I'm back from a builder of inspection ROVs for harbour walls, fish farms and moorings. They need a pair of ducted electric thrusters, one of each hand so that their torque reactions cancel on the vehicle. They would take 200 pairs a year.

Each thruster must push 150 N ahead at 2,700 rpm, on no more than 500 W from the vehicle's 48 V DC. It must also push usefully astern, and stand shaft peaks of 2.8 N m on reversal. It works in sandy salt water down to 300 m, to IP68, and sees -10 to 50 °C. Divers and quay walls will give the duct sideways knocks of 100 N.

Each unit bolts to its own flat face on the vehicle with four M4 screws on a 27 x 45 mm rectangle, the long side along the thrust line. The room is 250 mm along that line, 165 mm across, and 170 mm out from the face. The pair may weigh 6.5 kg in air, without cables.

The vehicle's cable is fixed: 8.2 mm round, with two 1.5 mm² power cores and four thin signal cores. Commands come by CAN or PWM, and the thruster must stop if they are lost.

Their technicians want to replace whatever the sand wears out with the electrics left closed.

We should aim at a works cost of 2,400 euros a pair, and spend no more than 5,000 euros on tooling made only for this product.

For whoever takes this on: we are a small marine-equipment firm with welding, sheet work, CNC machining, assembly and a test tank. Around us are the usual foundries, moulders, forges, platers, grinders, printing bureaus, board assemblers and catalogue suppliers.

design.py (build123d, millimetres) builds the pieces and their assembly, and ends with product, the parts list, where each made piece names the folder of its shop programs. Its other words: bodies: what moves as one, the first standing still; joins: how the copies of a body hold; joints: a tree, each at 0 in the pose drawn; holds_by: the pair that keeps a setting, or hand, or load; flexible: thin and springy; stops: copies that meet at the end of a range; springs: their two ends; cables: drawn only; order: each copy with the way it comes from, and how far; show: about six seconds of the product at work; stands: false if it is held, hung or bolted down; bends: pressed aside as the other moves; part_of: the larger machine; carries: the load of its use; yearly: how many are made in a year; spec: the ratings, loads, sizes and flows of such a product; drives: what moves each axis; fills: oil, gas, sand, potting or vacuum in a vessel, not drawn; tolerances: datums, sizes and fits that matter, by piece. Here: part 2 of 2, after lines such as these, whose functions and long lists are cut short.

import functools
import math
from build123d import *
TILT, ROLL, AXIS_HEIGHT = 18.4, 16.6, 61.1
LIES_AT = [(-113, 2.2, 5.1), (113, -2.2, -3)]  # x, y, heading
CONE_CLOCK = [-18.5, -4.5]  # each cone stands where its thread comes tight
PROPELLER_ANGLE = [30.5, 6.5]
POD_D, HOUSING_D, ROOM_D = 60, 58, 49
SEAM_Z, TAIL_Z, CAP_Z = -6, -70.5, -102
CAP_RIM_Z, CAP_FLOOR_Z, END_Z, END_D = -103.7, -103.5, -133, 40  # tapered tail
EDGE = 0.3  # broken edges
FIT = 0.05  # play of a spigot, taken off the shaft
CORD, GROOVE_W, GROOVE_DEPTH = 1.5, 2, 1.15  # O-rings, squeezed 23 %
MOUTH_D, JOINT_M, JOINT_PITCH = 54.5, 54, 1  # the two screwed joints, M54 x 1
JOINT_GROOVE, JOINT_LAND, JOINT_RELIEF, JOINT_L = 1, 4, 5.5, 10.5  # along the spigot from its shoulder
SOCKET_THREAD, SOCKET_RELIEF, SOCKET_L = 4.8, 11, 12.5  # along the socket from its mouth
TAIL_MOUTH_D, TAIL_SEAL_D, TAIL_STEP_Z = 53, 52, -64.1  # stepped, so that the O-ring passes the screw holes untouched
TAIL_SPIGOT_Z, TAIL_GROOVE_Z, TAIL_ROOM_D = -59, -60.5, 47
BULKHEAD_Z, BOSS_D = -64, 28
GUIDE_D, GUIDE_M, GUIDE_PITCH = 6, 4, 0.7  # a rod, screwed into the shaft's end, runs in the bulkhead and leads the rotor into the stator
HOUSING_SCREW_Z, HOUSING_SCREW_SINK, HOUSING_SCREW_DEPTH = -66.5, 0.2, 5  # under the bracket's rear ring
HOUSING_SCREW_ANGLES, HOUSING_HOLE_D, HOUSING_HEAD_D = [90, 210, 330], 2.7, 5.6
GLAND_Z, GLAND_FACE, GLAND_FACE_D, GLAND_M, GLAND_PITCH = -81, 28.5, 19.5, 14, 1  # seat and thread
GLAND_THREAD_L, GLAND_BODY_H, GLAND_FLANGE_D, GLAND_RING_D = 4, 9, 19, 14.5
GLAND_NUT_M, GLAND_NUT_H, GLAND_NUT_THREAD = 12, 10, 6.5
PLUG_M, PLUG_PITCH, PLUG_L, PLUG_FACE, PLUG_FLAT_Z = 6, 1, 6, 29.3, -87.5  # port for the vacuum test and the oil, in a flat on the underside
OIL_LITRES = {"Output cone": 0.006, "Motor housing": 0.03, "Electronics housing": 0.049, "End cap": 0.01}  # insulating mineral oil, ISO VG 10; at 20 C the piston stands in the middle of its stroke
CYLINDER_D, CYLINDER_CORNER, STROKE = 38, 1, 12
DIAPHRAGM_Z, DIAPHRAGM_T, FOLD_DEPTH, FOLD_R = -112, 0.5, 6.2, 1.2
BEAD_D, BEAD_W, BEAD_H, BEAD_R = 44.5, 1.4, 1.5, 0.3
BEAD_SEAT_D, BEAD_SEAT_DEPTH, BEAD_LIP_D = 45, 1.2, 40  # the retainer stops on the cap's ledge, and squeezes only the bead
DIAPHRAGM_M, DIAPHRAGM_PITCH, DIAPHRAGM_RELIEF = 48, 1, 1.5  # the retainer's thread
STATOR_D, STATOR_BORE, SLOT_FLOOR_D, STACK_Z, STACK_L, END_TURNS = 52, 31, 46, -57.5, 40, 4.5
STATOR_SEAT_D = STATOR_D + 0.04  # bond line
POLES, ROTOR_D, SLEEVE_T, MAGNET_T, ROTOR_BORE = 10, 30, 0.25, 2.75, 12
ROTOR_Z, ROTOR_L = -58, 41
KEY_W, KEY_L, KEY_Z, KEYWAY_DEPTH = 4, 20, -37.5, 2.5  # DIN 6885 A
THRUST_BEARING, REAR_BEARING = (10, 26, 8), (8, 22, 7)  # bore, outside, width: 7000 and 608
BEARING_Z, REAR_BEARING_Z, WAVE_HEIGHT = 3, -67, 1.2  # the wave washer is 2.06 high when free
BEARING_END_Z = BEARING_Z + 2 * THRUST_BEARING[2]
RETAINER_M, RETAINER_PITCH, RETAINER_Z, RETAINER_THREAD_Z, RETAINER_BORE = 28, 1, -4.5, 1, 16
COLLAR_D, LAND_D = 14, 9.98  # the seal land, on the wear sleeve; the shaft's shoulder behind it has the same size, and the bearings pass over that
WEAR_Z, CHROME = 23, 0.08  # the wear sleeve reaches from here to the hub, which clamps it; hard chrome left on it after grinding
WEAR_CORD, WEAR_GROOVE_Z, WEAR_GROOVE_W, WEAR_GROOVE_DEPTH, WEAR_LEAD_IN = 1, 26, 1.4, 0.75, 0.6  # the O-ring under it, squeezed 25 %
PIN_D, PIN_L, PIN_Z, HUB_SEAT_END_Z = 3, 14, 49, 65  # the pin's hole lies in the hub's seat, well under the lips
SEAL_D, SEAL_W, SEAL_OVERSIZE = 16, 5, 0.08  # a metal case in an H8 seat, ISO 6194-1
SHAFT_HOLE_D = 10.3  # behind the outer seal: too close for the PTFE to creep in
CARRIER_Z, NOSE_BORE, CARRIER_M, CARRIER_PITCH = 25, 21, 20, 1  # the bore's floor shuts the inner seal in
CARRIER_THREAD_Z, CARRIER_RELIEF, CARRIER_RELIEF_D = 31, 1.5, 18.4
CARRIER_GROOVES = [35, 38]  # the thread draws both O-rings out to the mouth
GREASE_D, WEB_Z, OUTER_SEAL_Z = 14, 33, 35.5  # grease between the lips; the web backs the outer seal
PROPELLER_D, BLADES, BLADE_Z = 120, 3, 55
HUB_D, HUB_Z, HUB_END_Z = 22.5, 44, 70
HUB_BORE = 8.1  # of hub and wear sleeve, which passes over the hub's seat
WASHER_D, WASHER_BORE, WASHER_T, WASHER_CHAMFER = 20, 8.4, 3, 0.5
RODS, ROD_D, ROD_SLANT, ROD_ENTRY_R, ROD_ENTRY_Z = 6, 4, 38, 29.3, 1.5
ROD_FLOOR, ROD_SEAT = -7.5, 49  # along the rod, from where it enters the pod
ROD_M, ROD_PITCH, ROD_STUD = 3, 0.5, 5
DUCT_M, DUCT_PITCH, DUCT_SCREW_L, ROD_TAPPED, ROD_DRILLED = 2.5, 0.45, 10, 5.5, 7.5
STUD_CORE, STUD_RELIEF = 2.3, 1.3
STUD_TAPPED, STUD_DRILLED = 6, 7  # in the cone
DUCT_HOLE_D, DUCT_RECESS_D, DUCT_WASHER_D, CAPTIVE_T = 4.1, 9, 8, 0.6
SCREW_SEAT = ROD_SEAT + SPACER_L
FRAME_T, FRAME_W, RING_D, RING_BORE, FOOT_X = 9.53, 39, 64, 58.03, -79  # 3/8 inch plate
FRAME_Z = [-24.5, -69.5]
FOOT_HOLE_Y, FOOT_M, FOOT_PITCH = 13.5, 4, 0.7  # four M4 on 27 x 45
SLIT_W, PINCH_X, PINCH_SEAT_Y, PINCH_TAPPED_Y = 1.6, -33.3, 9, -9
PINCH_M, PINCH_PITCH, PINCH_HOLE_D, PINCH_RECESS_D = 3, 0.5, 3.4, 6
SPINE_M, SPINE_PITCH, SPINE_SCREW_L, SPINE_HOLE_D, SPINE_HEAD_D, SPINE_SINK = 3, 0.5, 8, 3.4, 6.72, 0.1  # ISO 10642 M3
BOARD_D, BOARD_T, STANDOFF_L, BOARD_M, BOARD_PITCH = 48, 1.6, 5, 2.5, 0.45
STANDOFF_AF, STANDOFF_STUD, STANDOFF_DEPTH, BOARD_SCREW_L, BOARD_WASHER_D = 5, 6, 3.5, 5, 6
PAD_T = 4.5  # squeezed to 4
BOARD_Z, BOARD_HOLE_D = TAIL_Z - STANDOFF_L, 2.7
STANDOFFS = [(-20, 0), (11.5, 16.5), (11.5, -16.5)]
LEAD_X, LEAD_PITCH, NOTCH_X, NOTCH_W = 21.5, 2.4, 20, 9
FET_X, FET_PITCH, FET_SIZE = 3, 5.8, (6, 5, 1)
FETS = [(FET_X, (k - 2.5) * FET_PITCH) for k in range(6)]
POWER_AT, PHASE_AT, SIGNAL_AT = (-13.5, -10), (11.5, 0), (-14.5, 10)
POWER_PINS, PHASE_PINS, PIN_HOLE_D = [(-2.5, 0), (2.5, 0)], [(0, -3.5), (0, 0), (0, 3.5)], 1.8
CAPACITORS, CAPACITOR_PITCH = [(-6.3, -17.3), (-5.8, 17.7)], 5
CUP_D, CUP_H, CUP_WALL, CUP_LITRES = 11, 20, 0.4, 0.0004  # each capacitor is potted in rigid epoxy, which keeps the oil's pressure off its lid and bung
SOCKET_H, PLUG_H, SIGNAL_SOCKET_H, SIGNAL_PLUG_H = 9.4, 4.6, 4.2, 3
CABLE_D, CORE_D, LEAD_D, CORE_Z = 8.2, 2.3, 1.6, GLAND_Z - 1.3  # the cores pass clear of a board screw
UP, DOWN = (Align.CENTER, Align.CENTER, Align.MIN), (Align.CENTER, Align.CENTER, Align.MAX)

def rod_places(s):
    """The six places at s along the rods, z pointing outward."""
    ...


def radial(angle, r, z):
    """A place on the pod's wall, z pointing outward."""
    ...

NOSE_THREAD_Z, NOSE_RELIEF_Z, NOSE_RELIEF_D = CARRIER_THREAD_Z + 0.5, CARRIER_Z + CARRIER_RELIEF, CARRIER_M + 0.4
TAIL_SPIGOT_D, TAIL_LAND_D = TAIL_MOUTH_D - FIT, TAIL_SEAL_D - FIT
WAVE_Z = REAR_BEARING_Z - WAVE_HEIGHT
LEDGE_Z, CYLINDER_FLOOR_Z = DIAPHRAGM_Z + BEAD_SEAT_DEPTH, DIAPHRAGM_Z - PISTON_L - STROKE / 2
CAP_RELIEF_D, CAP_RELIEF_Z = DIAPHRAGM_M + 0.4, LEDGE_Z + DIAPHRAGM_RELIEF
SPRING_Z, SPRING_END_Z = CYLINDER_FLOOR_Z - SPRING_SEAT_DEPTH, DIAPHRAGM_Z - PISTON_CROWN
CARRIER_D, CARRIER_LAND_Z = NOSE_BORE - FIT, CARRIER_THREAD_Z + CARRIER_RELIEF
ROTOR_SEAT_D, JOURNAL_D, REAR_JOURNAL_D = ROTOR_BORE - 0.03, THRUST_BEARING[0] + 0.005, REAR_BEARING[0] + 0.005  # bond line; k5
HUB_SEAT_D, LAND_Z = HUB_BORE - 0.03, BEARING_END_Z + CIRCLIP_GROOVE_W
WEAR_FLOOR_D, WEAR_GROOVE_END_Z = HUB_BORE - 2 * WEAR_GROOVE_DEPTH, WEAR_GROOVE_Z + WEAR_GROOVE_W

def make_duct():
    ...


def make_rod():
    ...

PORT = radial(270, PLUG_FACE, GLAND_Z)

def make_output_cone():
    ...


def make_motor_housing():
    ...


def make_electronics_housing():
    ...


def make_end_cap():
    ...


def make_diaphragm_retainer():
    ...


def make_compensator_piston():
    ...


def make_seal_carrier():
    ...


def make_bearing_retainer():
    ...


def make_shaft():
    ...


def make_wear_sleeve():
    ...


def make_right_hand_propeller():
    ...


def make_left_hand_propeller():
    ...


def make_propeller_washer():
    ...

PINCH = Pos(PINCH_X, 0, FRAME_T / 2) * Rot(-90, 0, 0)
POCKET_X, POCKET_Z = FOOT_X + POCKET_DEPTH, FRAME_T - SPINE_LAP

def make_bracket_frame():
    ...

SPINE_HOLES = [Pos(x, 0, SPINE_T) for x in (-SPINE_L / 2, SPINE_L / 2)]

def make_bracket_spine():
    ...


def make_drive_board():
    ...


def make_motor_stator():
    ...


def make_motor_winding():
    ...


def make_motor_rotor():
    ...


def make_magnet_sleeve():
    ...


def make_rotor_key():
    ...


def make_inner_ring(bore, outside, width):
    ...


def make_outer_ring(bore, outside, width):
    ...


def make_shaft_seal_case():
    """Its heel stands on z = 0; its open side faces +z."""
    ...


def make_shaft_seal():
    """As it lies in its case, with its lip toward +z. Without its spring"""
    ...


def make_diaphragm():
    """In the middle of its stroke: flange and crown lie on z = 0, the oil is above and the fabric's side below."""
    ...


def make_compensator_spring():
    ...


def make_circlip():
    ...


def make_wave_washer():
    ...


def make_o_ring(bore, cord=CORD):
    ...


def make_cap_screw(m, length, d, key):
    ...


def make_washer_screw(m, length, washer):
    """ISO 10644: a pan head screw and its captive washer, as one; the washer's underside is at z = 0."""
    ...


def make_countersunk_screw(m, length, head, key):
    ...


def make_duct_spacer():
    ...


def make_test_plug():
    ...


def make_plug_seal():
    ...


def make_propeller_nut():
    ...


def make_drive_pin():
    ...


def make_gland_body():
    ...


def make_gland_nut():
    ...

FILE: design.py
def make_standoff():
    with BuildPart() as standoff:
        with BuildSketch():
            RegularPolygon(STANDOFF_AF / 2, 6, major_radius=False)
        extrude(amount=STANDOFF_L)
        with Locations((0, 0, STANDOFF_L)):
            Cylinder(BOARD_M / 2, STANDOFF_DEPTH, align=DOWN, mode=Mode.SUBTRACT)
        Cylinder(BOARD_M / 2, STANDOFF_STUD, align=DOWN)
    return standoff.part


def make_mosfet():
    with BuildPart() as mosfet:
        Box(*FET_SIZE, align=UP)
    return mosfet.part


def make_potting_cup():
    with BuildPart() as cup:
        Cylinder(CUP_D / 2, CUP_H, align=UP)
        fillet(cup.edges().group_by(Axis.Z)[-1], CUP_WALL)
        Cylinder(CUP_D / 2 - CUP_WALL, CUP_H - CUP_WALL, align=UP, mode=Mode.SUBTRACT)
        chamfer(cup.edges(Select.LAST).group_by(Axis.Z)[0], CUP_WALL / 2)
    return cup.part


def make_thermal_pad():
    with BuildPart() as pad:
        Box(FET_SIZE[0] + 0.5, len(FETS) * FET_PITCH, PAD_T, align=UP)
    return pad.part


def keyed(length, width):
    """Outline of a plug that goes in one way only."""
    with BuildSketch(mode=Mode.PRIVATE) as outline:
        Rectangle(length, width)
        chamfer(outline.vertices().group_by(Axis.X)[-1], 0.25 * width)
    return outline.sketch


def make_socket(length, width, high, pins=()):
    with BuildPart() as shell:
        extrude(keyed(length, width), high)
        extrude(Pos(0, 0, high) * keyed(length - 1.2, width - 1.2), -0.65 * high, mode=Mode.SUBTRACT)
        for pin in pins:
            with Locations((pin, 0)):
                Cylinder(PIN_HOLE_D / 2 - 0.1, BOARD_T + 1, align=DOWN)
    return shell.part


def make_plug(length, width, socket_high, high):
    with BuildPart() as plug:
        extrude(keyed(length, width), high)
        extrude(keyed(length - 1.17, width - 1.17), -0.6 * socket_high)  # a little tight
    return plug.part


# ---- Places
THRUSTERS = [Pos(x, y, AXIS_HEIGHT) * Rot(0, 0, heading) * Rot(90 - TILT, 0, 0) * Rot(0, 0, ROLL) for x, y, heading in LIES_AT]
CONES = [t * Rot(0, 0, a) for t, a in zip(THRUSTERS, CONE_CLOCK)]
SHAFTS = [t * Rot(0, 0, a) for t, a in zip(THRUSTERS, PROPELLER_ANGLE)]
REARWARD = Rot(180, 0, 0)
FACE_Z = BOARD_Z - BOARD_T  # the board's plug side
GLAND = radial(180, GLAND_FACE, GLAND_Z)
SEALS = [Pos(0, 0, CARRIER_Z + SEAL_W + EDGE) * REARWARD, Pos(0, 0, OUTER_SEAL_Z)]
FRAMES = [Pos(0, 0, FRAME_Z[0] + FRAME_T) * REARWARD, Pos(0, 0, FRAME_Z[1])]  # pocket toward pocket
SPINE = radial(180, -POCKET_X, (sum(FRAME_Z) + FRAME_T) / 2)
POWER, PHASE, SIGNAL = Pos(*POWER_AT, FACE_Z) * REARWARD, Pos(*PHASE_AT, FACE_Z) * REARWARD * Rot(0, 0, 90), Pos(*SIGNAL_AT, FACE_Z) * REARWARD
POWER_SIZE, PHASE_SIZE, SIGNAL_SIZE = (10.2, 5.2), (12, 5.2), (8.2, 4.2)


def both(piece, *places, on=THRUSTERS):
    """Copies of a piece at these places of the left thruster, then of the right one."""
    return [thruster * place * piece for thruster in on for place in places or [Pos()]]


def at_z(*heights):
    return [Pos(0, 0, z) for z in heights]


if __name__ == "__main__":
    assembly = Compound(children=[
        *both(make_motor_housing()),  # Motor housing
        *both(make_motor_stator(), *at_z(STACK_Z)),  # Motor stator
        *both(make_motor_winding(), *at_z(STACK_Z)),  # Motor winding
        *both(make_electronics_housing()),  # Electronics housing
        *both(make_o_ring(49.5), *at_z(TAIL_GROOVE_Z - GROOVE_W / 2)),  # Tail O-ring
        *both(make_countersunk_screw(BOARD_M, 6, HOUSING_HEAD_D, 1.5), *[radial(a, HOUSING_D / 2 - HOUSING_SCREW_SINK, HOUSING_SCREW_Z) for a in HOUSING_SCREW_ANGLES]),  # Housing screw
        *both(make_wave_washer(), *at_z(WAVE_Z)),  # Wave washer
        *both(make_bracket_frame(), *FRAMES),  # Bracket frame
        *both(make_bracket_spine(), SPINE),  # Bracket spine
        *both(make_countersunk_screw(SPINE_M, SPINE_SCREW_L, SPINE_HEAD_D, 2), *[SPINE * hole * Pos(0, 0, -SPINE_SINK) for hole in SPINE_HOLES]),  # Spine screw
        *both(make_cap_screw(PINCH_M, 16, 5.5, 2.5), *[frame * Pos(0, PINCH_SEAT_Y, 0) * PINCH for frame in FRAMES]),  # Clamp screw
        *both(make_output_cone(), on=CONES),  # Output cone
        *both(make_o_ring(52), *at_z(SEAM_Z - JOINT_GROOVE - GROOVE_W / 2, CAP_Z + JOINT_GROOVE + GROOVE_W / 2)),  # Joint O-ring
        *both(make_seal_carrier()),  # Seal carrier
        *both(make_o_ring(18.5), *at_z(*[z + GROOVE_W / 2 for z in CARRIER_GROOVES])),  # Carrier O-ring
        *both(make_shaft_seal(), *SEALS),  # Shaft seal
        *both(make_shaft_seal_case(), *SEALS),  # Shaft seal case
        *both(make_bearing_retainer()),  # Bearing retainer
        *both(make_wear_sleeve()),  # Wear sleeve
        *both(make_o_ring(6.5, WEAR_CORD), *at_z(WEAR_GROOVE_Z + WEAR_GROOVE_W / 2)),  # Sleeve O-ring
        *both(make_shaft(), on=SHAFTS),  # Shaft
        *both(make_inner_ring(*THRUST_BEARING), *at_z(BEARING_Z, BEARING_Z + THRUST_BEARING[2])),  # Output bearing inner ring
        *both(make_outer_ring(*THRUST_BEARING), *at_z(BEARING_Z, BEARING_Z + THRUST_BEARING[2])),  # Output bearing outer ring
        *both(make_circlip(), *at_z(BEARING_END_Z), on=SHAFTS),  # Shaft circlip
        *both(make_rotor_key(), radial(0, ROTOR_BORE / 2 - KEYWAY_DEPTH, KEY_Z), on=SHAFTS),  # Rotor key
        *both(make_motor_rotor(), *at_z(ROTOR_Z), on=SHAFTS),  # Motor rotor
        *both(make_magnet_sleeve(), *at_z(ROTOR_Z), on=SHAFTS),  # Magnet sleeve
        *both(make_inner_ring(*REAR_BEARING), *at_z(REAR_BEARING_Z)),  # Rear bearing inner ring
        *both(make_outer_ring(*REAR_BEARING), *at_z(REAR_BEARING_Z)),  # Rear bearing outer ring
        *both(make_standoff(), *[Pos(x, y, TAIL_Z) * REARWARD for x, y in STANDOFFS]),  # Standoff
        *both(make_thermal_pad(), Pos(FET_X, 0, TAIL_Z) * REARWARD),  # Thermal pad
        *both(make_drive_board(), Pos(0, 0, BOARD_Z) * REARWARD),  # Drive board
        *both(make_mosfet(), *[Pos(x, y, BOARD_Z) for x, y in FETS]),  # MOSFET
        *both(make_potting_cup(), *[Pos(x, y, FACE_Z) * REARWARD for x, y in CAPACITORS]),  # Potting cup
        *both(make_washer_screw(BOARD_M, BOARD_SCREW_L, BOARD_WASHER_D), *[Pos(x, y, FACE_Z) * REARWARD for x, y in STANDOFFS]),  # Board screw
        *both(make_socket(*POWER_SIZE, SOCKET_H, [x for x, _ in POWER_PINS]), POWER),  # Power socket
        *both(make_plug(*POWER_SIZE, SOCKET_H, PLUG_H), POWER * Pos(0, 0, SOCKET_H)),  # Power plug
        *both(make_socket(*PHASE_SIZE, SOCKET_H, [y for _, y in PHASE_PINS]), PHASE),  # Phase socket
        *both(make_plug(*PHASE_SIZE, SOCKET_H, PLUG_H), PHASE * Pos(0, 0, SOCKET_H)),  # Phase plug
        *both(make_socket(*SIGNAL_SIZE, SIGNAL_SOCKET_H), SIGNAL),  # Signal socket
        *both(make_plug(*SIGNAL_SIZE, SIGNAL_SOCKET_H, SIGNAL_PLUG_H), SIGNAL * Pos(0, 0, SIGNAL_SOCKET_H)),  # Signal plug
        *both(make_gland_body(), GLAND),  # Cable gland
        *both(make_gland_nut(), GLAND * Pos(0, 0, GLAND_BODY_H + 0.5)),  # Gland nut
        *both(make_o_ring(GLAND_RING_D), GLAND * Pos(0, 0, GROOVE_DEPTH / 2)),  # Gland O-ring
        *both(make_end_cap()),  # End cap
        *both(make_compensator_spring(), *at_z(SPRING_Z)),  # Compensator spring
        *both(make_compensator_piston(), *at_z(DIAPHRAGM_Z)),  # Compensator piston
        *both(make_diaphragm(), *at_z(DIAPHRAGM_Z)),  # Diaphragm
        *both(make_diaphragm_retainer()),  # Diaphragm retainer
        *both(make_plug_seal(), PORT),  # Plug seal
        *both(make_test_plug(), PORT * Pos(0, 0, 1)),  # Test plug
        *both(make_rod(), *rod_places(ROD_FLOOR), on=CONES),  # Rod
        *both(make_duct(), on=CONES),  # Duct
        *both(make_duct_spacer(), *rod_places(ROD_SEAT), on=CONES),  # Duct spacer
        *both(make_washer_screw(DUCT_M, DUCT_SCREW_L, DUCT_WASHER_D), *rod_places(SCREW_SEAT), on=CONES),  # Duct screw
        *both(make_drive_pin(), radial(0, -PIN_L / 2, PIN_Z), on=SHAFTS),  # Drive pin
        SHAFTS[0] * make_right_hand_propeller(),  # Right-hand propeller-1
        SHAFTS[1] * make_left_hand_propeller(),  # Left-hand propeller-1
        *both(make_propeller_washer(), *at_z(HUB_END_Z), on=SHAFTS),  # Propeller washer
        *both(make_propeller_nut(), Pos(0, 0, HUB_END_Z + WASHER_T) * Rot(0, 0, 10), on=SHAFTS),  # Propeller nut
    ])


# ---- Product
def point(side, *xyz):
    """A point of the left (0) or right (1) thruster."""
    return list((THRUSTERS[side] * Pos(*xyz)).position)


def way(side, *xyz):
    """A direction of the left or right thruster."""
    return list(Vector(point(side, *xyz)) - Vector(point(side, 0, 0, 0)))


def outward(place):
    return list(place.z_axis.direction)


def copies(side, name, count=1):
    return [f"{name}-{side * count + k + 1}" for k in range(count)]


def thread(male, d, pitch, start, end):
    return {"male": male, "d": d, "pitch": pitch, "from": [0, 0, start], "to": [0, 0, end]}


SIDES = ["left", "right"]
PROPELLERS = ["Right-hand propeller-1", "Left-hand propeller-1"]
RATED_NM, PEAK_NM, RPM, THRUST_N, DEPTH_M = 1.4, 2.8, 2700, 150, 300
KNOCK_N = 100  # sideways on the duct


def turning(side):
    one = [f"{name}-{side + 1}" for name in ("Shaft", "Wear sleeve", "Sleeve O-ring", "Shaft circlip", "Rotor key", "Motor rotor", "Magnet sleeve", "Rear bearing inner ring", "Drive pin", "Propeller washer", "Propeller nut")]
    return one + copies(side, "Output bearing inner ring", 2) + [PROPELLERS[side]]


def joins(side):
    c, n = lambda name: f"{name}-{side + 1}", lambda name, count: copies(side, name, count)
    locked = [(c("Bearing retainer"), c("Output cone")), *zip(n("Duct screw", RODS), n("Rod", RODS)), *zip(n("Spine screw", 2), n("Bracket frame", 2)),
              *zip(n("Clamp screw", 2), n("Bracket frame", 2)), *[(piece, c("Electronics housing")) for piece in n("Housing screw", 3) + n("Standoff", 3)], *zip(n("Board screw", 3), n("Standoff", 3))]
    return [
        [c("Motor stator"), c("Motor housing"), "glue"],  # epoxy, against the shoulder
        [c("Motor rotor"), c("Shaft"), "glue"],  # retaining compound; the key carries the torque
        *[[rod, c("Output cone"), "glue"] for rod in n("Rod", RODS)],  # screwed home, with retaining compound in the pilot
        *[[screwed, seat, "glue"] for screwed, seat in locked],  # screwed, with a medium thread lock that a tool undoes
        [c("Rotor key"), c("Shaft"), "press"],  # a snug fit; the rotor shuts it in
        [c("Drive pin"), c("Shaft"), "press"],  # H7/m6, tapped in and out; the hub's slot shuts it in
        [c("Rear bearing inner ring"), c("Shaft"), "press"],  # k5; the wave washer pushes it toward its shoulder
        [c("Thermal pad"), c("Electronics housing"), "glue"],  # it sticks by its own tack, and the MOSFETs squeeze it
        *[[ring, c("Shaft"), "press"] for ring in n("Output bearing inner ring", 2)],  # k5, between collar and circlip
        *[[case, c("Seal carrier"), "press"] for case in n("Shaft seal case", 2)],  # by their oversize, each onto its heel; the case's dry sealant coat makes the seat tight and keeps it from galling
        *[[frame, c("Motor housing"), "clamp"] for frame in n("Bracket frame", 2)],
        *[[mosfet, c("Drive board"), "solder"] for mosfet in n("MOSFET", 6)],
        *[[cup, c("Drive board"), "glue"] for cup in n("Potting cup", 2)],  # by its epoxy, which a vacuum draws round and under the can; a ring holds both upright until it sets
        *[[c(f"{kind} socket"), c("Drive board"), "solder"] for kind in ("Power", "Phase", "Signal")],
        *[[c(f"{kind} plug"), c(f"{kind} socket"), "press"] for kind in ("Power", "Phase", "Signal")],  # plugged: sprung contacts hold them, and the signal plug's latch
    ]


def order(side):
    c, n = lambda name: f"{name}-{side + 1}", lambda name, count: copies(side, name, count)
    aft, fore, port = way(side, 0, 0, 1), way(side, 0, 0, -1), way(side, -1, 0, 0)
    put = lambda names, start, travel: {"put": [names] if isinstance(names, str) else names, "from": start, "travel": travel}
    first = lambda *names: {"put": list(names)}
    group = lambda name, *steps: {"group": f"{SIDES[side]} {name}", "steps": list(steps)}
    built = lambda name: f"@{SIDES[side]} {name}"
    across = outward(SHAFTS[side] * radial(0, 0, 0))
    rods = [outward(CONES[side] * place) for place in rod_places(0)]
    frames, rings, seals = n("Bracket frame", 2), n("Joint O-ring", 2), [list(pair) for pair in zip(n("Shaft seal case", 2), n("Shaft seal", 2))]
    return [
        group("bracket", first(frames[1]), put(c("Bracket spine"), port, 15), put(frames[0], aft, 20), put(n("Spine screw", 2), port, 15)),  # tightened with both feet on a flat plate
        group("tail", first(c("Electronics housing")), put(c("Tail O-ring"), aft, 10), put(c("Wave washer"), aft, 15)),  # grease keeps the washer in its seat
        group("seals", first(c("Seal carrier")), put(seals[0], fore, 10), put(seals[1], aft, 15), *[put(ring, aft, 15) for ring in n("Carrier O-ring", 2)]),  # packed with waterproof grease
        group("spindle", first(c("Shaft")), *[put(list(pair), aft, 90) for pair in zip(n("Output bearing inner ring", 2), n("Output bearing outer ring", 2))], put(c("Shaft circlip"), aft, 75)),
        group("head", first(c("Output cone")), put(built("spindle"), fore, 110), put(c("Bearing retainer"), fore, 80), put(c("Rotor key"), across, 15),
              put([c("Motor rotor"), c("Magnet sleeve")], fore, 60), put([c("Rear bearing inner ring"), c("Rear bearing outer ring")], fore, 15), put(rings[0], fore, 70)),
        group("drive", first(c("Drive board")), put(n("MOSFET", 6), aft, 10), put([c(f"{kind} socket") for kind in ("Power", "Phase", "Signal")], fore, 10),
              put(n("Potting cup", 2), fore, 25)),
        group("gland", first(c("Cable gland")), put(c("Gland nut"), port, 10), put(c("Gland O-ring"), way(side, 1, 0, 0), 10)),
        # Suction on the tail's holes keeps the piston down and the oiled bead in its seat while the retainer is screwed onto its ledge, to 6 N m.
        group("cap", first(c("End cap")), *[put(c(name), aft, 45) for name in ("Compensator spring", "Compensator piston", "Diaphragm", "Diaphragm retainer")], put(rings[1], aft, 15)),
        put(c("Motor housing"), [0, 0, 1], 80),
        put([c("Motor stator"), c("Motor winding")], aft, 65),
        put(built("tail"), fore, 20),
        *[put(screw, outward(THRUSTERS[side] * radial(a, 0, 0)), 10) for screw, a in zip(n("Housing screw", 3), HOUSING_SCREW_ANGLES)],
        put(built("bracket"), aft, 70),
        *[put(screw, way(side, 0, y, 0), 30) for screw, y in zip(n("Clamp screw", 2), (-1, 1))],  # 1 N m
        # The pod stands upright, its tail open. The guide rod runs in the bulkhead and in the stand's bush before the magnets reach the stator, and is unscrewed afterwards.
        put(built("head"), aft, 70),  # screwed home greased, to 20 N m, by the hook spanner's hole
        put(c("Sleeve O-ring"), aft, 65),
        put(c("Wear sleeve"), aft, 70),  # greased, up to its shoulder; the hub clamps it later
        put(built("seals"), aft, 65),  # a tapered cap over the shaft's end opens the lips; greased, 5 N m. For a seal change the oil is drained, and only nut, washer, propeller and pin come off
        put(n("Standoff", 3), fore, 40),
        put(c("Thermal pad"), fore, 40),
        put(built("drive"), fore, 40),
        put(n("Board screw", 3), fore, 35),
        put(built("gland"), port, 15),
        put([c(f"{kind} plug") for kind in ("Power", "Phase", "Signal")], fore, 30),
        put(built("cap"), fore, 15),  # greased, 20 N m
        # Port uppermost, and with the same vacuum on the tail's holes, the pod is pumped out, tested and filled with oil.
        put(c("Plug seal"), outward(THRUSTERS[side] * PORT), 8),
        put(c("Test plug"), outward(THRUSTERS[side] * PORT), 15),  # oil is bled past it until the piston stands in the middle; then 3 N m
        put(c("Drive pin"), across, 20),
        *[put(rod, along, 18) for rod, along in zip(n("Rod", RODS), rods)],
        put(c("Duct"), aft, 65),
        *[put(spacer, along, 15) for spacer, along in zip(n("Duct spacer", RODS), rods)],
        *[put(screw, along, 20) for screw, along in zip(n("Duct screw", RODS), rods)],  # 0.4 N m, onto the spacers
        put(PROPELLERS[side], aft, 50),
        put(c("Propeller washer"), aft, 20),
        put(c("Propeller nut"), aft, 20),
    ]


RUNS = [[(-202, 64, 13), (-226, 46, 7), (-238, 18, 4.2), (-246, -40, 4.2), (-262, -130, 4.2), (-290, -240, 4.2)],
        [(44, 73, 15), (21.5, 50, 8), (11, 13, 5), (2.4, -26, 4.2), (-3.2, -68, 4.2), (-7.4, -109, 4.2), (-12.4, -146, 4.2), (-17.5, -180, 4.2), (-27.5, -210, 4.2), (-52, -246, 4.2)]]


def cables(side):
    at = lambda xyz, direction: ["pods", point(side, *xyz), way(side, *direction)]
    inward, rear, front = (1, 0, 0), (0, 0, -1), (0, 0, 1)
    entry, plug_top = GLAND_THREAD_L - GLAND_FACE, FACE_Z - SOCKET_H - PLUG_H
    run = [point(side, -GLAND_FACE - GLAND_BODY_H - GLAND_NUT_H, 0, GLAND_Z), *RUNS[side]]
    floor = [["pods", list(p), list((Vector(run[min(k + 1, len(run) - 1)]) - Vector(run[k - 1])).normalized())] for k, p in enumerate(run) if k]
    found = [{"d": CABLE_D, "finish": "black plastic", "through": [at((entry, 0, GLAND_Z), (-1, 0, 0)), ["pods", run[0], way(side, -1, 0, 0)], *floor]}]
    cores = [("red", -2.4, -8, (POWER_AT[0] + POWER_PINS[0][0], POWER_AT[1]), plug_top), ("black", 0, -3, (POWER_AT[0] + POWER_PINS[1][0], POWER_AT[1]), plug_top),
             ("grey", 2.4, -8, SIGNAL_AT, FACE_Z - SIGNAL_SOCKET_H - SIGNAL_PLUG_H)]
    for colour, y, bend, (px, py), top in cores:  # each makes a loop, so that its plug can be drawn out
        rise = CORE_Z - plug_top
        span = (px - bend - rise, py - y, 0)
        through = [at((entry, y, CORE_Z), inward), at((bend, y, CORE_Z), inward), at((bend + rise, y, plug_top), rear),
                   at((px - span[0] / 2, py - span[1] / 2, plug_top - math.hypot(*span) / 2), Vector(span).normalized()), at((px, py, plug_top), front)]
        found.append({"d": CORE_D, "finish": f"{colour} plastic", "through": through + [at((px, py, top), front)] * (top != plug_top)})
    for k, (colour, (_, py)) in enumerate(zip(("yellow", "green", "blue"), PHASE_PINS)):
        y, span = (k - 1) * LEAD_PITCH, LEAD_X - PHASE_AT[0]
        found.append({"d": LEAD_D, "finish": f"{colour} plastic", "through": [
            at((LEAD_X, y, STACK_Z - END_TURNS), rear), at((LEAD_X, y, plug_top), rear), at((LEAD_X - span / 2, (y + py) / 2, plug_top - span / 2), (-1, 0, 0)), at((PHASE_AT[0], py, plug_top), front)]})
    return found


STAINLESS = {"material": "stainless steel 316", "finish": "polished stainless steel"}
A4 = {"material": "stainless steel 316", "finish": "stainless steel"}
NITRILE = {"material": "rubber NBR", "finish": "black rubber"}
MOTOR = "frameless brushless motor 52 x 40, bore 12, 48 V, 1.4 N m, 2700 rpm"
OUTPUT_BEARING = {"bought": "angular contact ball bearing 7000, 10 x 26 x 8", "material": "bearing steel 100Cr6", "finish": "bright steel"}  # a matched pair, face to face; the pod's oil lubricates it
SHAFT_SEAL = "spring-energised rotary shaft lip seal 10 x 16 x 5, carbon-filled PTFE in a stainless 316 case with sealant coat, 100 bar, 2 m/s"
PENETRATOR = {"bought": "cable gland M14 x 1, stainless, cable 8.2 mm, with sealing insert, 100 bar", **A4}


def fit(d, z, size, **more):
    """A round face about the shaft, held to a size."""
    return {"at": [0, d / 2, z], "size": size, **more}


def seal_bore(d, z, **more):
    return fit(d, z, "H7", ra=0.8, **more)


def seal_spigot(bore, land_z, *grooves, **more):
    """Land and groove floors: 0.05 to 0.11 of play, and the cord squeezed 12 to 31 % at the worst."""
    return [fit(bore - FIT, land_z, "h7", **more), *[fit(bore - 2 * GROOVE_DEPTH, z, "h9", ra=1.6) for z in grooves]]


def drawing(face, register, *features):
    """face: radius and z of the face that seats; register: diameter and z of the round that centres."""
    return {"general": "ISO 2768-mK", "datums": [[0, *face], [0, register[0] / 2, register[1]]], "features": list(features)}


RING_AT, LAND_AT = JOINT_GROOVE + GROOVE_W / 2, JOINT_LAND - 0.5  # along a screwed joint
PAIR_Z, INNER_LIP_Z, OUTER_LIP_Z = BEARING_Z + THRUST_BEARING[2], CARRIER_Z + SEAL_W / 2, OUTER_SEAL_Z + SEAL_W / 2
PROPELLER_DRAWING = drawing((WASHER_D / 2, HUB_END_Z), (HUB_BORE, BLADE_Z), fit(HUB_BORE, BLADE_Z, "H7"), {"at": [PROPELLER_D / 2, 0, BLADE_Z], "size": "h9", "position": 0.05})  # balanced to G6.3, 3.5 g mm
STUD_HOLES = [{"male": False, "d": ROD_M, "pitch": ROD_PITCH, "from": list(a.position), "to": list(b.position)} for a, b in zip(rod_places(ROD_FLOOR), rod_places(ROD_FLOOR - STUD_TAPPED))]

product = {
    "name": "Ducted ROV underwater thruster, pair of opposite hands",
    "yearly": 200,
    "pieces": {
        "Motor housing": {"folder": "motor_housing", **STAINLESS, "threads": [thread(False, JOINT_M, JOINT_PITCH, SEAM_Z - SOCKET_THREAD, SEAM_Z - SOCKET_RELIEF)]},
        "Electronics housing": {"folder": "electronics_housing", **STAINLESS, "threads": [thread(False, JOINT_M, JOINT_PITCH, CAP_Z + SOCKET_THREAD, CAP_Z + SOCKET_RELIEF)]},

        "End cap": {"folder": "end_cap", **STAINLESS, "threads": [thread(True, JOINT_M, JOINT_PITCH, CAP_Z + JOINT_RELIEF, CAP_Z + JOINT_L), thread(False, DIAPHRAGM_M, DIAPHRAGM_PITCH, CAP_FLOOR_Z, CAP_RELIEF_Z)]},
        "Diaphragm retainer": {"folder": "diaphragm_retainer", "material": "acetal (POM)", "finish": "black plastic", "threads": [thread(True, DIAPHRAGM_M, DIAPHRAGM_PITCH, LEDGE_Z, CAP_FLOOR_Z)]},
        "Compensator piston": {"folder": "compensator_piston", "material": "acetal (POM)", "finish": "black plastic"},
        "Output cone": {"folder": "output_cone", **STAINLESS, "threads": [thread(True, JOINT_M, JOINT_PITCH, SEAM_Z - JOINT_RELIEF, SEAM_Z - JOINT_L), thread(False, RETAINER_M, RETAINER_PITCH, RETAINER_Z, RETAINER_THREAD_Z),
                                                                          thread(False, CARRIER_M, CARRIER_PITCH, NOSE_THREAD_Z, NOSE_RELIEF_Z), *STUD_HOLES]},
        "Seal carrier": {"folder": "seal_carrier", **A4, "threads": [thread(True, CARRIER_M, CARRIER_PITCH, CARRIER_Z, CARRIER_THREAD_Z)]},
        "Bearing retainer": {"folder": "bearing_retainer", **A4, "threads": [thread(True, RETAINER_M, RETAINER_PITCH, RETAINER_Z, RETAINER_THREAD_Z)]},
        "Shaft": {"folder": "shaft", **A4},
        "Wear sleeve": {"folder": "wear_sleeve", **A4},  # hard-chromed outside, and ground on a mandrel
        "Right-hand propeller": {"folder": "right_hand_propeller", **STAINLESS},
        "Left-hand propeller": {"folder": "left_hand_propeller", **STAINLESS},
        "Propeller washer": {"folder": "propeller_washer", **A4},
        "Rod": {"folder": "rod", **STAINLESS, "threads": [thread(True, ROD_M, ROD_PITCH, -STUD_RELIEF, -ROD_STUD)]},  # cold-drawn bar, h9
        "Duct": {"folder": "duct", "material": "acetal (POM)", "finish": "black plastic"},
        "Bracket frame": {"folder": "bracket_frame", **STAINLESS},
        "Bracket spine": {"folder": "bracket_spine", **STAINLESS},
        "Drive board": {"folder": "drive_board", "material": "FR4", "finish": "green"},
        "Motor stator": {"bought": MOTOR, "material": "laminated silicon steel", "finish": "steel", "grams": 265},
        "Motor winding": {"bought": MOTOR, "material": "copper, varnished", "finish": "copper", "grams": 105},
        "Motor rotor": {"bought": MOTOR, "material": "steel core with neodymium magnets", "finish": "nickel", "grams": 168},
        "Magnet sleeve": {"bought": MOTOR, "material": "stainless steel 316", "finish": "stainless steel", "grams": 8},
        "Rotor key": {"bought": "parallel key DIN6885 A 4 x 4 x 20, steel C45", "material": "steel C45", "finish": "bright steel", "grams": 2.4},
        "Output bearing inner ring": {**OUTPUT_BEARING, "grams": 6},
        "Output bearing outer ring": {**OUTPUT_BEARING, "grams": 14},
        "Rear bearing inner ring": {"bought": "BEARING 608"},
        "Rear bearing outer ring": {"bought": "BEARING 608"},
        "Wave washer": {"bought": "wave spring washer for bearing 608, 21.6 x 17.8 x 0.3, 30 N", "material": "spring steel", "finish": "bright steel", "grams": 0.3, "flexible": True},
        "Shaft circlip": {"bought": "shaft circlip DIN 471 10 x 1, groove 9.6 x 1.1", "material": "spring steel", "finish": "blackened spring steel", "grams": 0.4, "flexible": True},
        "Shaft seal": {"bought": SHAFT_SEAL, "material": "PTFE", "finish": "dark grey plastic", "grams": 0.8, "flexible": True},
        "Shaft seal case": {"bought": SHAFT_SEAL, **A4, "grams": 0.8},
        "Diaphragm": {"bought": "rolling diaphragm with bead, cylinder 38, piston 33, stroke 12, nitrile on polyester fabric 0.5", **NITRILE, "grams": 2},
        "Compensator spring": {"bought": "compression spring, wire 1.25, outside 20, 35 mm free, 3 active coils, 1.1 N/mm, ends closed and ground, stainless 316", **A4, "grams": 3},
        "Joint O-ring": {"bought": "ORING 52x1.5", **NITRILE},
        "Tail O-ring": {"bought": "ORING 49.5x1.5", **NITRILE},
        "Carrier O-ring": {"bought": "ORING 18.5x1.5", **NITRILE},
        "Sleeve O-ring": {"bought": "ORING 6.5x1", **NITRILE},
        "Gland O-ring": {"bought": "ORING 14.5x1.5", **NITRILE},
        "Cable gland": {**PENETRATOR, "grams": 14, "threads": [thread(True, GLAND_M, GLAND_PITCH, 0, -GLAND_THREAD_L), thread(True, GLAND_NUT_M, GLAND_PITCH, GLAND_BODY_H, GLAND_BODY_H + 7)]},
        "Gland nut": {**PENETRATOR, "grams": 6, "threads": [thread(False, GLAND_NUT_M, GLAND_PITCH, 0, GLAND_NUT_THREAD)]},
        "Test plug": {"bought": "ISO7380 M6x6", **A4},
        "Plug seal": {"bought": "bonded seal M6, 6.7 x 11 x 1, stainless and nitrile, 400 bar", **A4, "grams": 0.4},
        "Housing screw": {"bought": "ISO10642 M2.5x6", **A4},
        "Spine screw": {"bought": "ISO10642 M3x8", **A4},
        "Duct spacer": {"bought": "round spacer M2.5 x 5, bore 2.7, outside 4, stainless A4", **A4, "grams": 0.3},
        "Clamp screw": {"bought": "ISO4762 M3x16", **A4},
        "Board screw": {"bought": "pan head Torx screw with captive washer ISO 10644 M2.5 x 5, washer 6 x 0.6, A4", **A4, "grams": 0.6, "threads": [thread(True, BOARD_M, BOARD_PITCH, 0, CAPTIVE_T - BOARD_SCREW_L)]},
        "Duct screw": {"bought": "pan head Torx screw with captive washer ISO 10644 M2.5 x 10, washer 8 x 0.6, A4", **A4, "grams": 0.9, "threads": [thread(True, DUCT_M, DUCT_PITCH, 0, CAPTIVE_T - DUCT_SCREW_L)]},
        "Drive pin": {"bought": "ISO2338 3x14", **A4},
        "Propeller nut": {"bought": "ISO7040 M8", **A4},
        "Standoff": {"bought": "male-female hexagon standoff M2.5 x 5 + 6, 5 across flats, brass", "material": "brass", "finish": "brass", "grams": 1,
                     "threads": [thread(True, BOARD_M, BOARD_PITCH, 0, -STANDOFF_STUD), thread(False, BOARD_M, BOARD_PITCH, STANDOFF_L, STANDOFF_L - STANDOFF_DEPTH)]},
        "Thermal pad": {"bought": "thermal gap pad 6 W/mK, 35 x 6.5 x 4.5, oil-resistant polyacrylate", "material": "rubber ACM", "finish": "#8fa6c4 rubber", "grams": 3},
        "Potting cup": {"bought": "round potting cup 11 x 20, wall 0.4, glass-filled PBT", "material": "PBT-GF30", "finish": "black plastic", "grams": 0.5},
        "MOSFET": {"bought": "MOSFET BSC040N10NS5, 100 V, 4 milliohm, TDSON-8", "material": "epoxy", "finish": "black plastic", "grams": 0.1},
        "Power socket": {"bought": "board connector XT30UPB-M, 2 pins, 15 A", "material": "PA6", "finish": "yellow plastic", "grams": 0.9},
        "Power plug": {"bought": "cable plug XT30U-F, 2 pins, 15 A", "material": "PA6", "finish": "yellow plastic", "grams": 0.9},
        "Phase socket": {"bought": "board connector MR30PB-M, 3 pins, 15 A", "material": "PA6", "finish": "yellow plastic", "grams": 1.3},
        "Phase plug": {"bought": "cable plug MR30-F, 3 pins, 15 A", "material": "PA6", "finish": "yellow plastic", "grams": 1.3},
        "Signal socket": {"bought": "board connector JST GH BM04B, 4 pins, 1 A", "material": "PA6", "finish": "white plastic", "grams": 0.2},
        "Signal plug": {"bought": "cable plug JST GHR-04V, 4 pins, 1 A", "material": "PA6", "finish": "white plastic", "grams": 0.1},
    },
    "bodies": {"pods": [], **{f"{SIDES[k]} rotor": turning(k) for k in (0, 1)}, **{f"{SIDES[k]} piston": copies(k, "Compensator piston") for k in (0, 1)}},
    "joins": joins(0) + joins(1),
    "joints": [{"name": f"{SIDES[k]} propeller", "type": "hinge", "on": "pods", "moves": f"{SIDES[k]} rotor", "at": point(k, 0, 0, BEARING_Z), "axis": way(k, 0, 0, 1)} for k in (0, 1)]
              + [{"name": f"{SIDES[k]} compensator", "type": "slide", "on": "pods", "moves": f"{SIDES[k]} piston", "at": point(k, 0, 0, DIAPHRAGM_Z), "axis": way(k, 0, 0, 1),
                  "range": [-STROKE / 2, STROKE / 2], "holds_by": "load"} for k in (0, 1)],  # the oil moves each piston as it swells and shrinks
    "stops": [{"joint": f"{SIDES[k]} compensator", "at": -STROKE / 2, "between": [f"Compensator piston-{k + 1}", f"End cap-{k + 1}"]} for k in (0, 1)],
    "springs": [{"copy": f"Compensator spring-{k + 1}", "from": ["pods", point(k, 0, 0, SPRING_Z)], "to": [f"{SIDES[k]} piston", point(k, 0, 0, SPRING_END_Z)]} for k in (0, 1)],
    "bends": [[f"Diaphragm-{k + 1}", f"Compensator piston-{k + 1}"] for k in (0, 1)],
    "drives": [{"joint": f"{SIDES[k]} propeller", "by": [f"Motor stator-{k + 1}", f"Motor rotor-{k + 1}"], "rated": RATED_NM, "peak": PEAK_NM, "speed": RPM * 6, "brake": False} for k in (0, 1)],
    # Each thruster has one cable, 2 x 1.5 mm2 and four signal cores, from the vehicle, whose stop button opens the 48 V contactor.
    # The cable is water-blocked, and its end in the gland is sealed with epoxy, so that no oil is driven along the cores.
    # 48 V, 10.5 A: vehicle, red and black cores, J1, fuse F1 (15 A), six MOSFETs (100 V); the peak torque takes 19 A in the phases, for a second.
    # 10 V, 0.1 A: step-down converter U2, for the gate drivers U4 to U6. 3.3 V, 80 mA: regulator U3, for controller, current amplifiers and CAN.
    # Motor: three half bridges, J2 (15 A, 30 A peak), three leads through the bulkhead. It runs without a position sensor, and has no brake.
    # DC link: the bridge draws 5 A of ripple at rated load, 6 A at the worst; two hybrid polymer capacitors bear 3.5 A each at 125 C.
    # Sensors, all on the board: two phase shunts, bus voltage, MOSFET temperature, and the moisture in the oil, which reports a leak.
    # Commands: CAN or PWM, at J3; the motor stops if they are lost. All thrusters share one CAN bus, whose two terminators are in the vehicle.
    "cables": cables(0) + cables(1),
    "order": order(0) + order(1),
    "show": [{"move": {"left propeller": -1080, "right propeller": 1080}, "seconds": 3.5, "steady": True}, {"move": {"left propeller": -360, "right propeller": 360}, "seconds": 2.5, "steady": True}],
    "carries": [{"on": [PROPELLERS[k]], "newtons": THRUST_N, "way": way(k, 0, 0, -1)} for k in (0, 1)],  # the whole thrust; in water the duct takes half of it
    "fills": [{"in": f"{piece}-{k + 1}", "of": "mineral oil", "litres": litres} for k in (0, 1) for piece, litres in OIL_LITRES.items()]  # one room, from the inner seal to the diaphragm
             + [{"in": cup, "of": "potting", "litres": CUP_LITRES} for cup in copies(0, "Potting cup", 4)],
    "stands": False,
    "part_of": "remotely operated underwater vehicle",
    "tolerances": {
        "Output cone": drawing((HOUSING_D / 2 - 1, SEAM_Z), (THRUST_BEARING[1], PAIR_Z), fit(THRUST_BEARING[1], PAIR_Z, "H7", ra=0.8),
                               *seal_spigot(MOUTH_D, SEAM_Z - LAND_AT, SEAM_Z - RING_AT, position=0.03), seal_bore(NOSE_BORE, OUTER_LIP_Z, position=0.03), fit(SHAFT_HOLE_D, CARRIER_Z - 1, "H9"),
                               *[{"at": list(place.position), "size": "H8"} for place in rod_places(ROD_FLOOR / 2)]),
        "Seal carrier": drawing((SEAL_D / 2 + 0.7, CARRIER_Z), (CARRIER_D, CARRIER_LAND_Z + 1), *seal_spigot(NOSE_BORE, CARRIER_LAND_Z + 1, *[z + GROOVE_W / 2 for z in CARRIER_GROOVES]),
                                *[fit(SEAL_D, z, "H8", position=0.03, ra=0.8) for z in (INNER_LIP_Z, OUTER_LIP_Z)], fit(SHAFT_HOLE_D, WEB_Z + 1, "H9")),
        "Motor housing": drawing((HOUSING_D / 2 - 0.8, SEAM_Z), (MOUTH_D, SEAM_Z - LAND_AT), seal_bore(MOUTH_D, SEAM_Z - LAND_AT), fit(HOUSING_D, KEY_Z, "h7"), fit(STATOR_SEAT_D, KEY_Z, "H7", position=0.03),
                                 seal_bore(TAIL_SEAL_D, TAIL_GROOVE_Z, position=0.03), fit(TAIL_MOUTH_D, TAIL_STEP_Z - 0.5, "H7", position=0.03)),
        "Electronics housing": drawing((HOUSING_D / 2 - 1, TAIL_Z), (TAIL_SPIGOT_D, TAIL_Z + 1), fit(TAIL_SPIGOT_D, TAIL_Z + 1, "h7"), fit(REAR_BEARING[1], BULKHEAD_Z, "H7", position=0.03, ra=0.8),
                                       *seal_spigot(TAIL_SEAL_D, TAIL_GROOVE_Z + 0.5, TAIL_GROOVE_Z - GROOVE_W / 2, position=0.03), seal_bore(MOUTH_D, CAP_Z + LAND_AT),
                                       fit(GUIDE_D, TAIL_Z + 1, "H8"), {"at": [-GLAND_FACE, 0, GLAND_Z + GLAND_RING_D / 2 + 1], "place": 0.1, "ra": 0.8},
                                       {"at": list((PORT * Pos(PLUG_M / 2 + 1.5, 0)).position), "place": 0.1, "ra": 1.6}),
        "End cap": drawing((HOUSING_D / 2 - 0.5, CAP_Z), (MOUTH_D - FIT, CAP_Z + LAND_AT), *seal_spigot(MOUTH_D, CAP_Z + LAND_AT, CAP_Z + RING_AT),
                           {"at": [0, (BEAD_D - BEAD_W) / 2, DIAPHRAGM_Z], "place": 0.05, "ra": 1.6}, {"at": [0, BEAD_SEAT_D / 2 + 0.5, LEDGE_Z], "place": 0.05}),
        "Shaft": drawing((COLLAR_D / 2 - 1, BEARING_Z), (JOURNAL_D, PAIR_Z), fit(JOURNAL_D, PAIR_Z, "js5", ra=0.4), fit(REAR_JOURNAL_D, BULKHEAD_Z, "js5", position=0.02, ra=0.4),
                         fit(HUB_SEAT_D, BLADE_Z, "h6", position=0.02), fit(WEAR_FLOOR_D, WEAR_GROOVE_Z + WEAR_GROOVE_W / 2, "h9", ra=1.6)),
        "Wear sleeve": drawing((LAND_D / 2 - 0.3, WEAR_Z), (HUB_BORE, WEB_Z), seal_bore(HUB_BORE, WEB_Z), fit(LAND_D, WEB_Z, "h6", position=0.02, ra=0.2)),
        "Right-hand propeller": PROPELLER_DRAWING,
        "Left-hand propeller": PROPELLER_DRAWING,
        "Bracket frame": drawing((RING_D / 2 - 1, FRAME_T), (RING_BORE, FRAME_T / 2), fit(RING_BORE, FRAME_T / 2, "H8"), {"at": [FOOT_X, FOOT_HOLE_Y - FOOT_M, FRAME_T / 2], "place": 0.05}),
    },
    "spec": {"grams": 5200,
             "volts": 48, "watts": 1000, "ip": 68, "depth_m": DEPTH_M, "rpm": RPM, "use": "under water, salt water", "celsius": [-10, 50],
             "loads": [*[{"joint": f"{side} propeller", "newton_metres": PEAK_NM} for side in SIDES],
                       *[{"on": f"Duct-{k + 1}", "newtons": THRUST_N / 2, "way": way(k, 0, 0, -1)} for k in (0, 1)],
                       *[{"on": f"Duct-{k + 1}", "newtons": KNOCK_N, "way": way(k, 0, 1, 0)} for k in (0, 1)]],
             "mates": [[frame, f"M{FOOT_M}"] for frame in copies(0, "Bracket frame", 4)]},
}
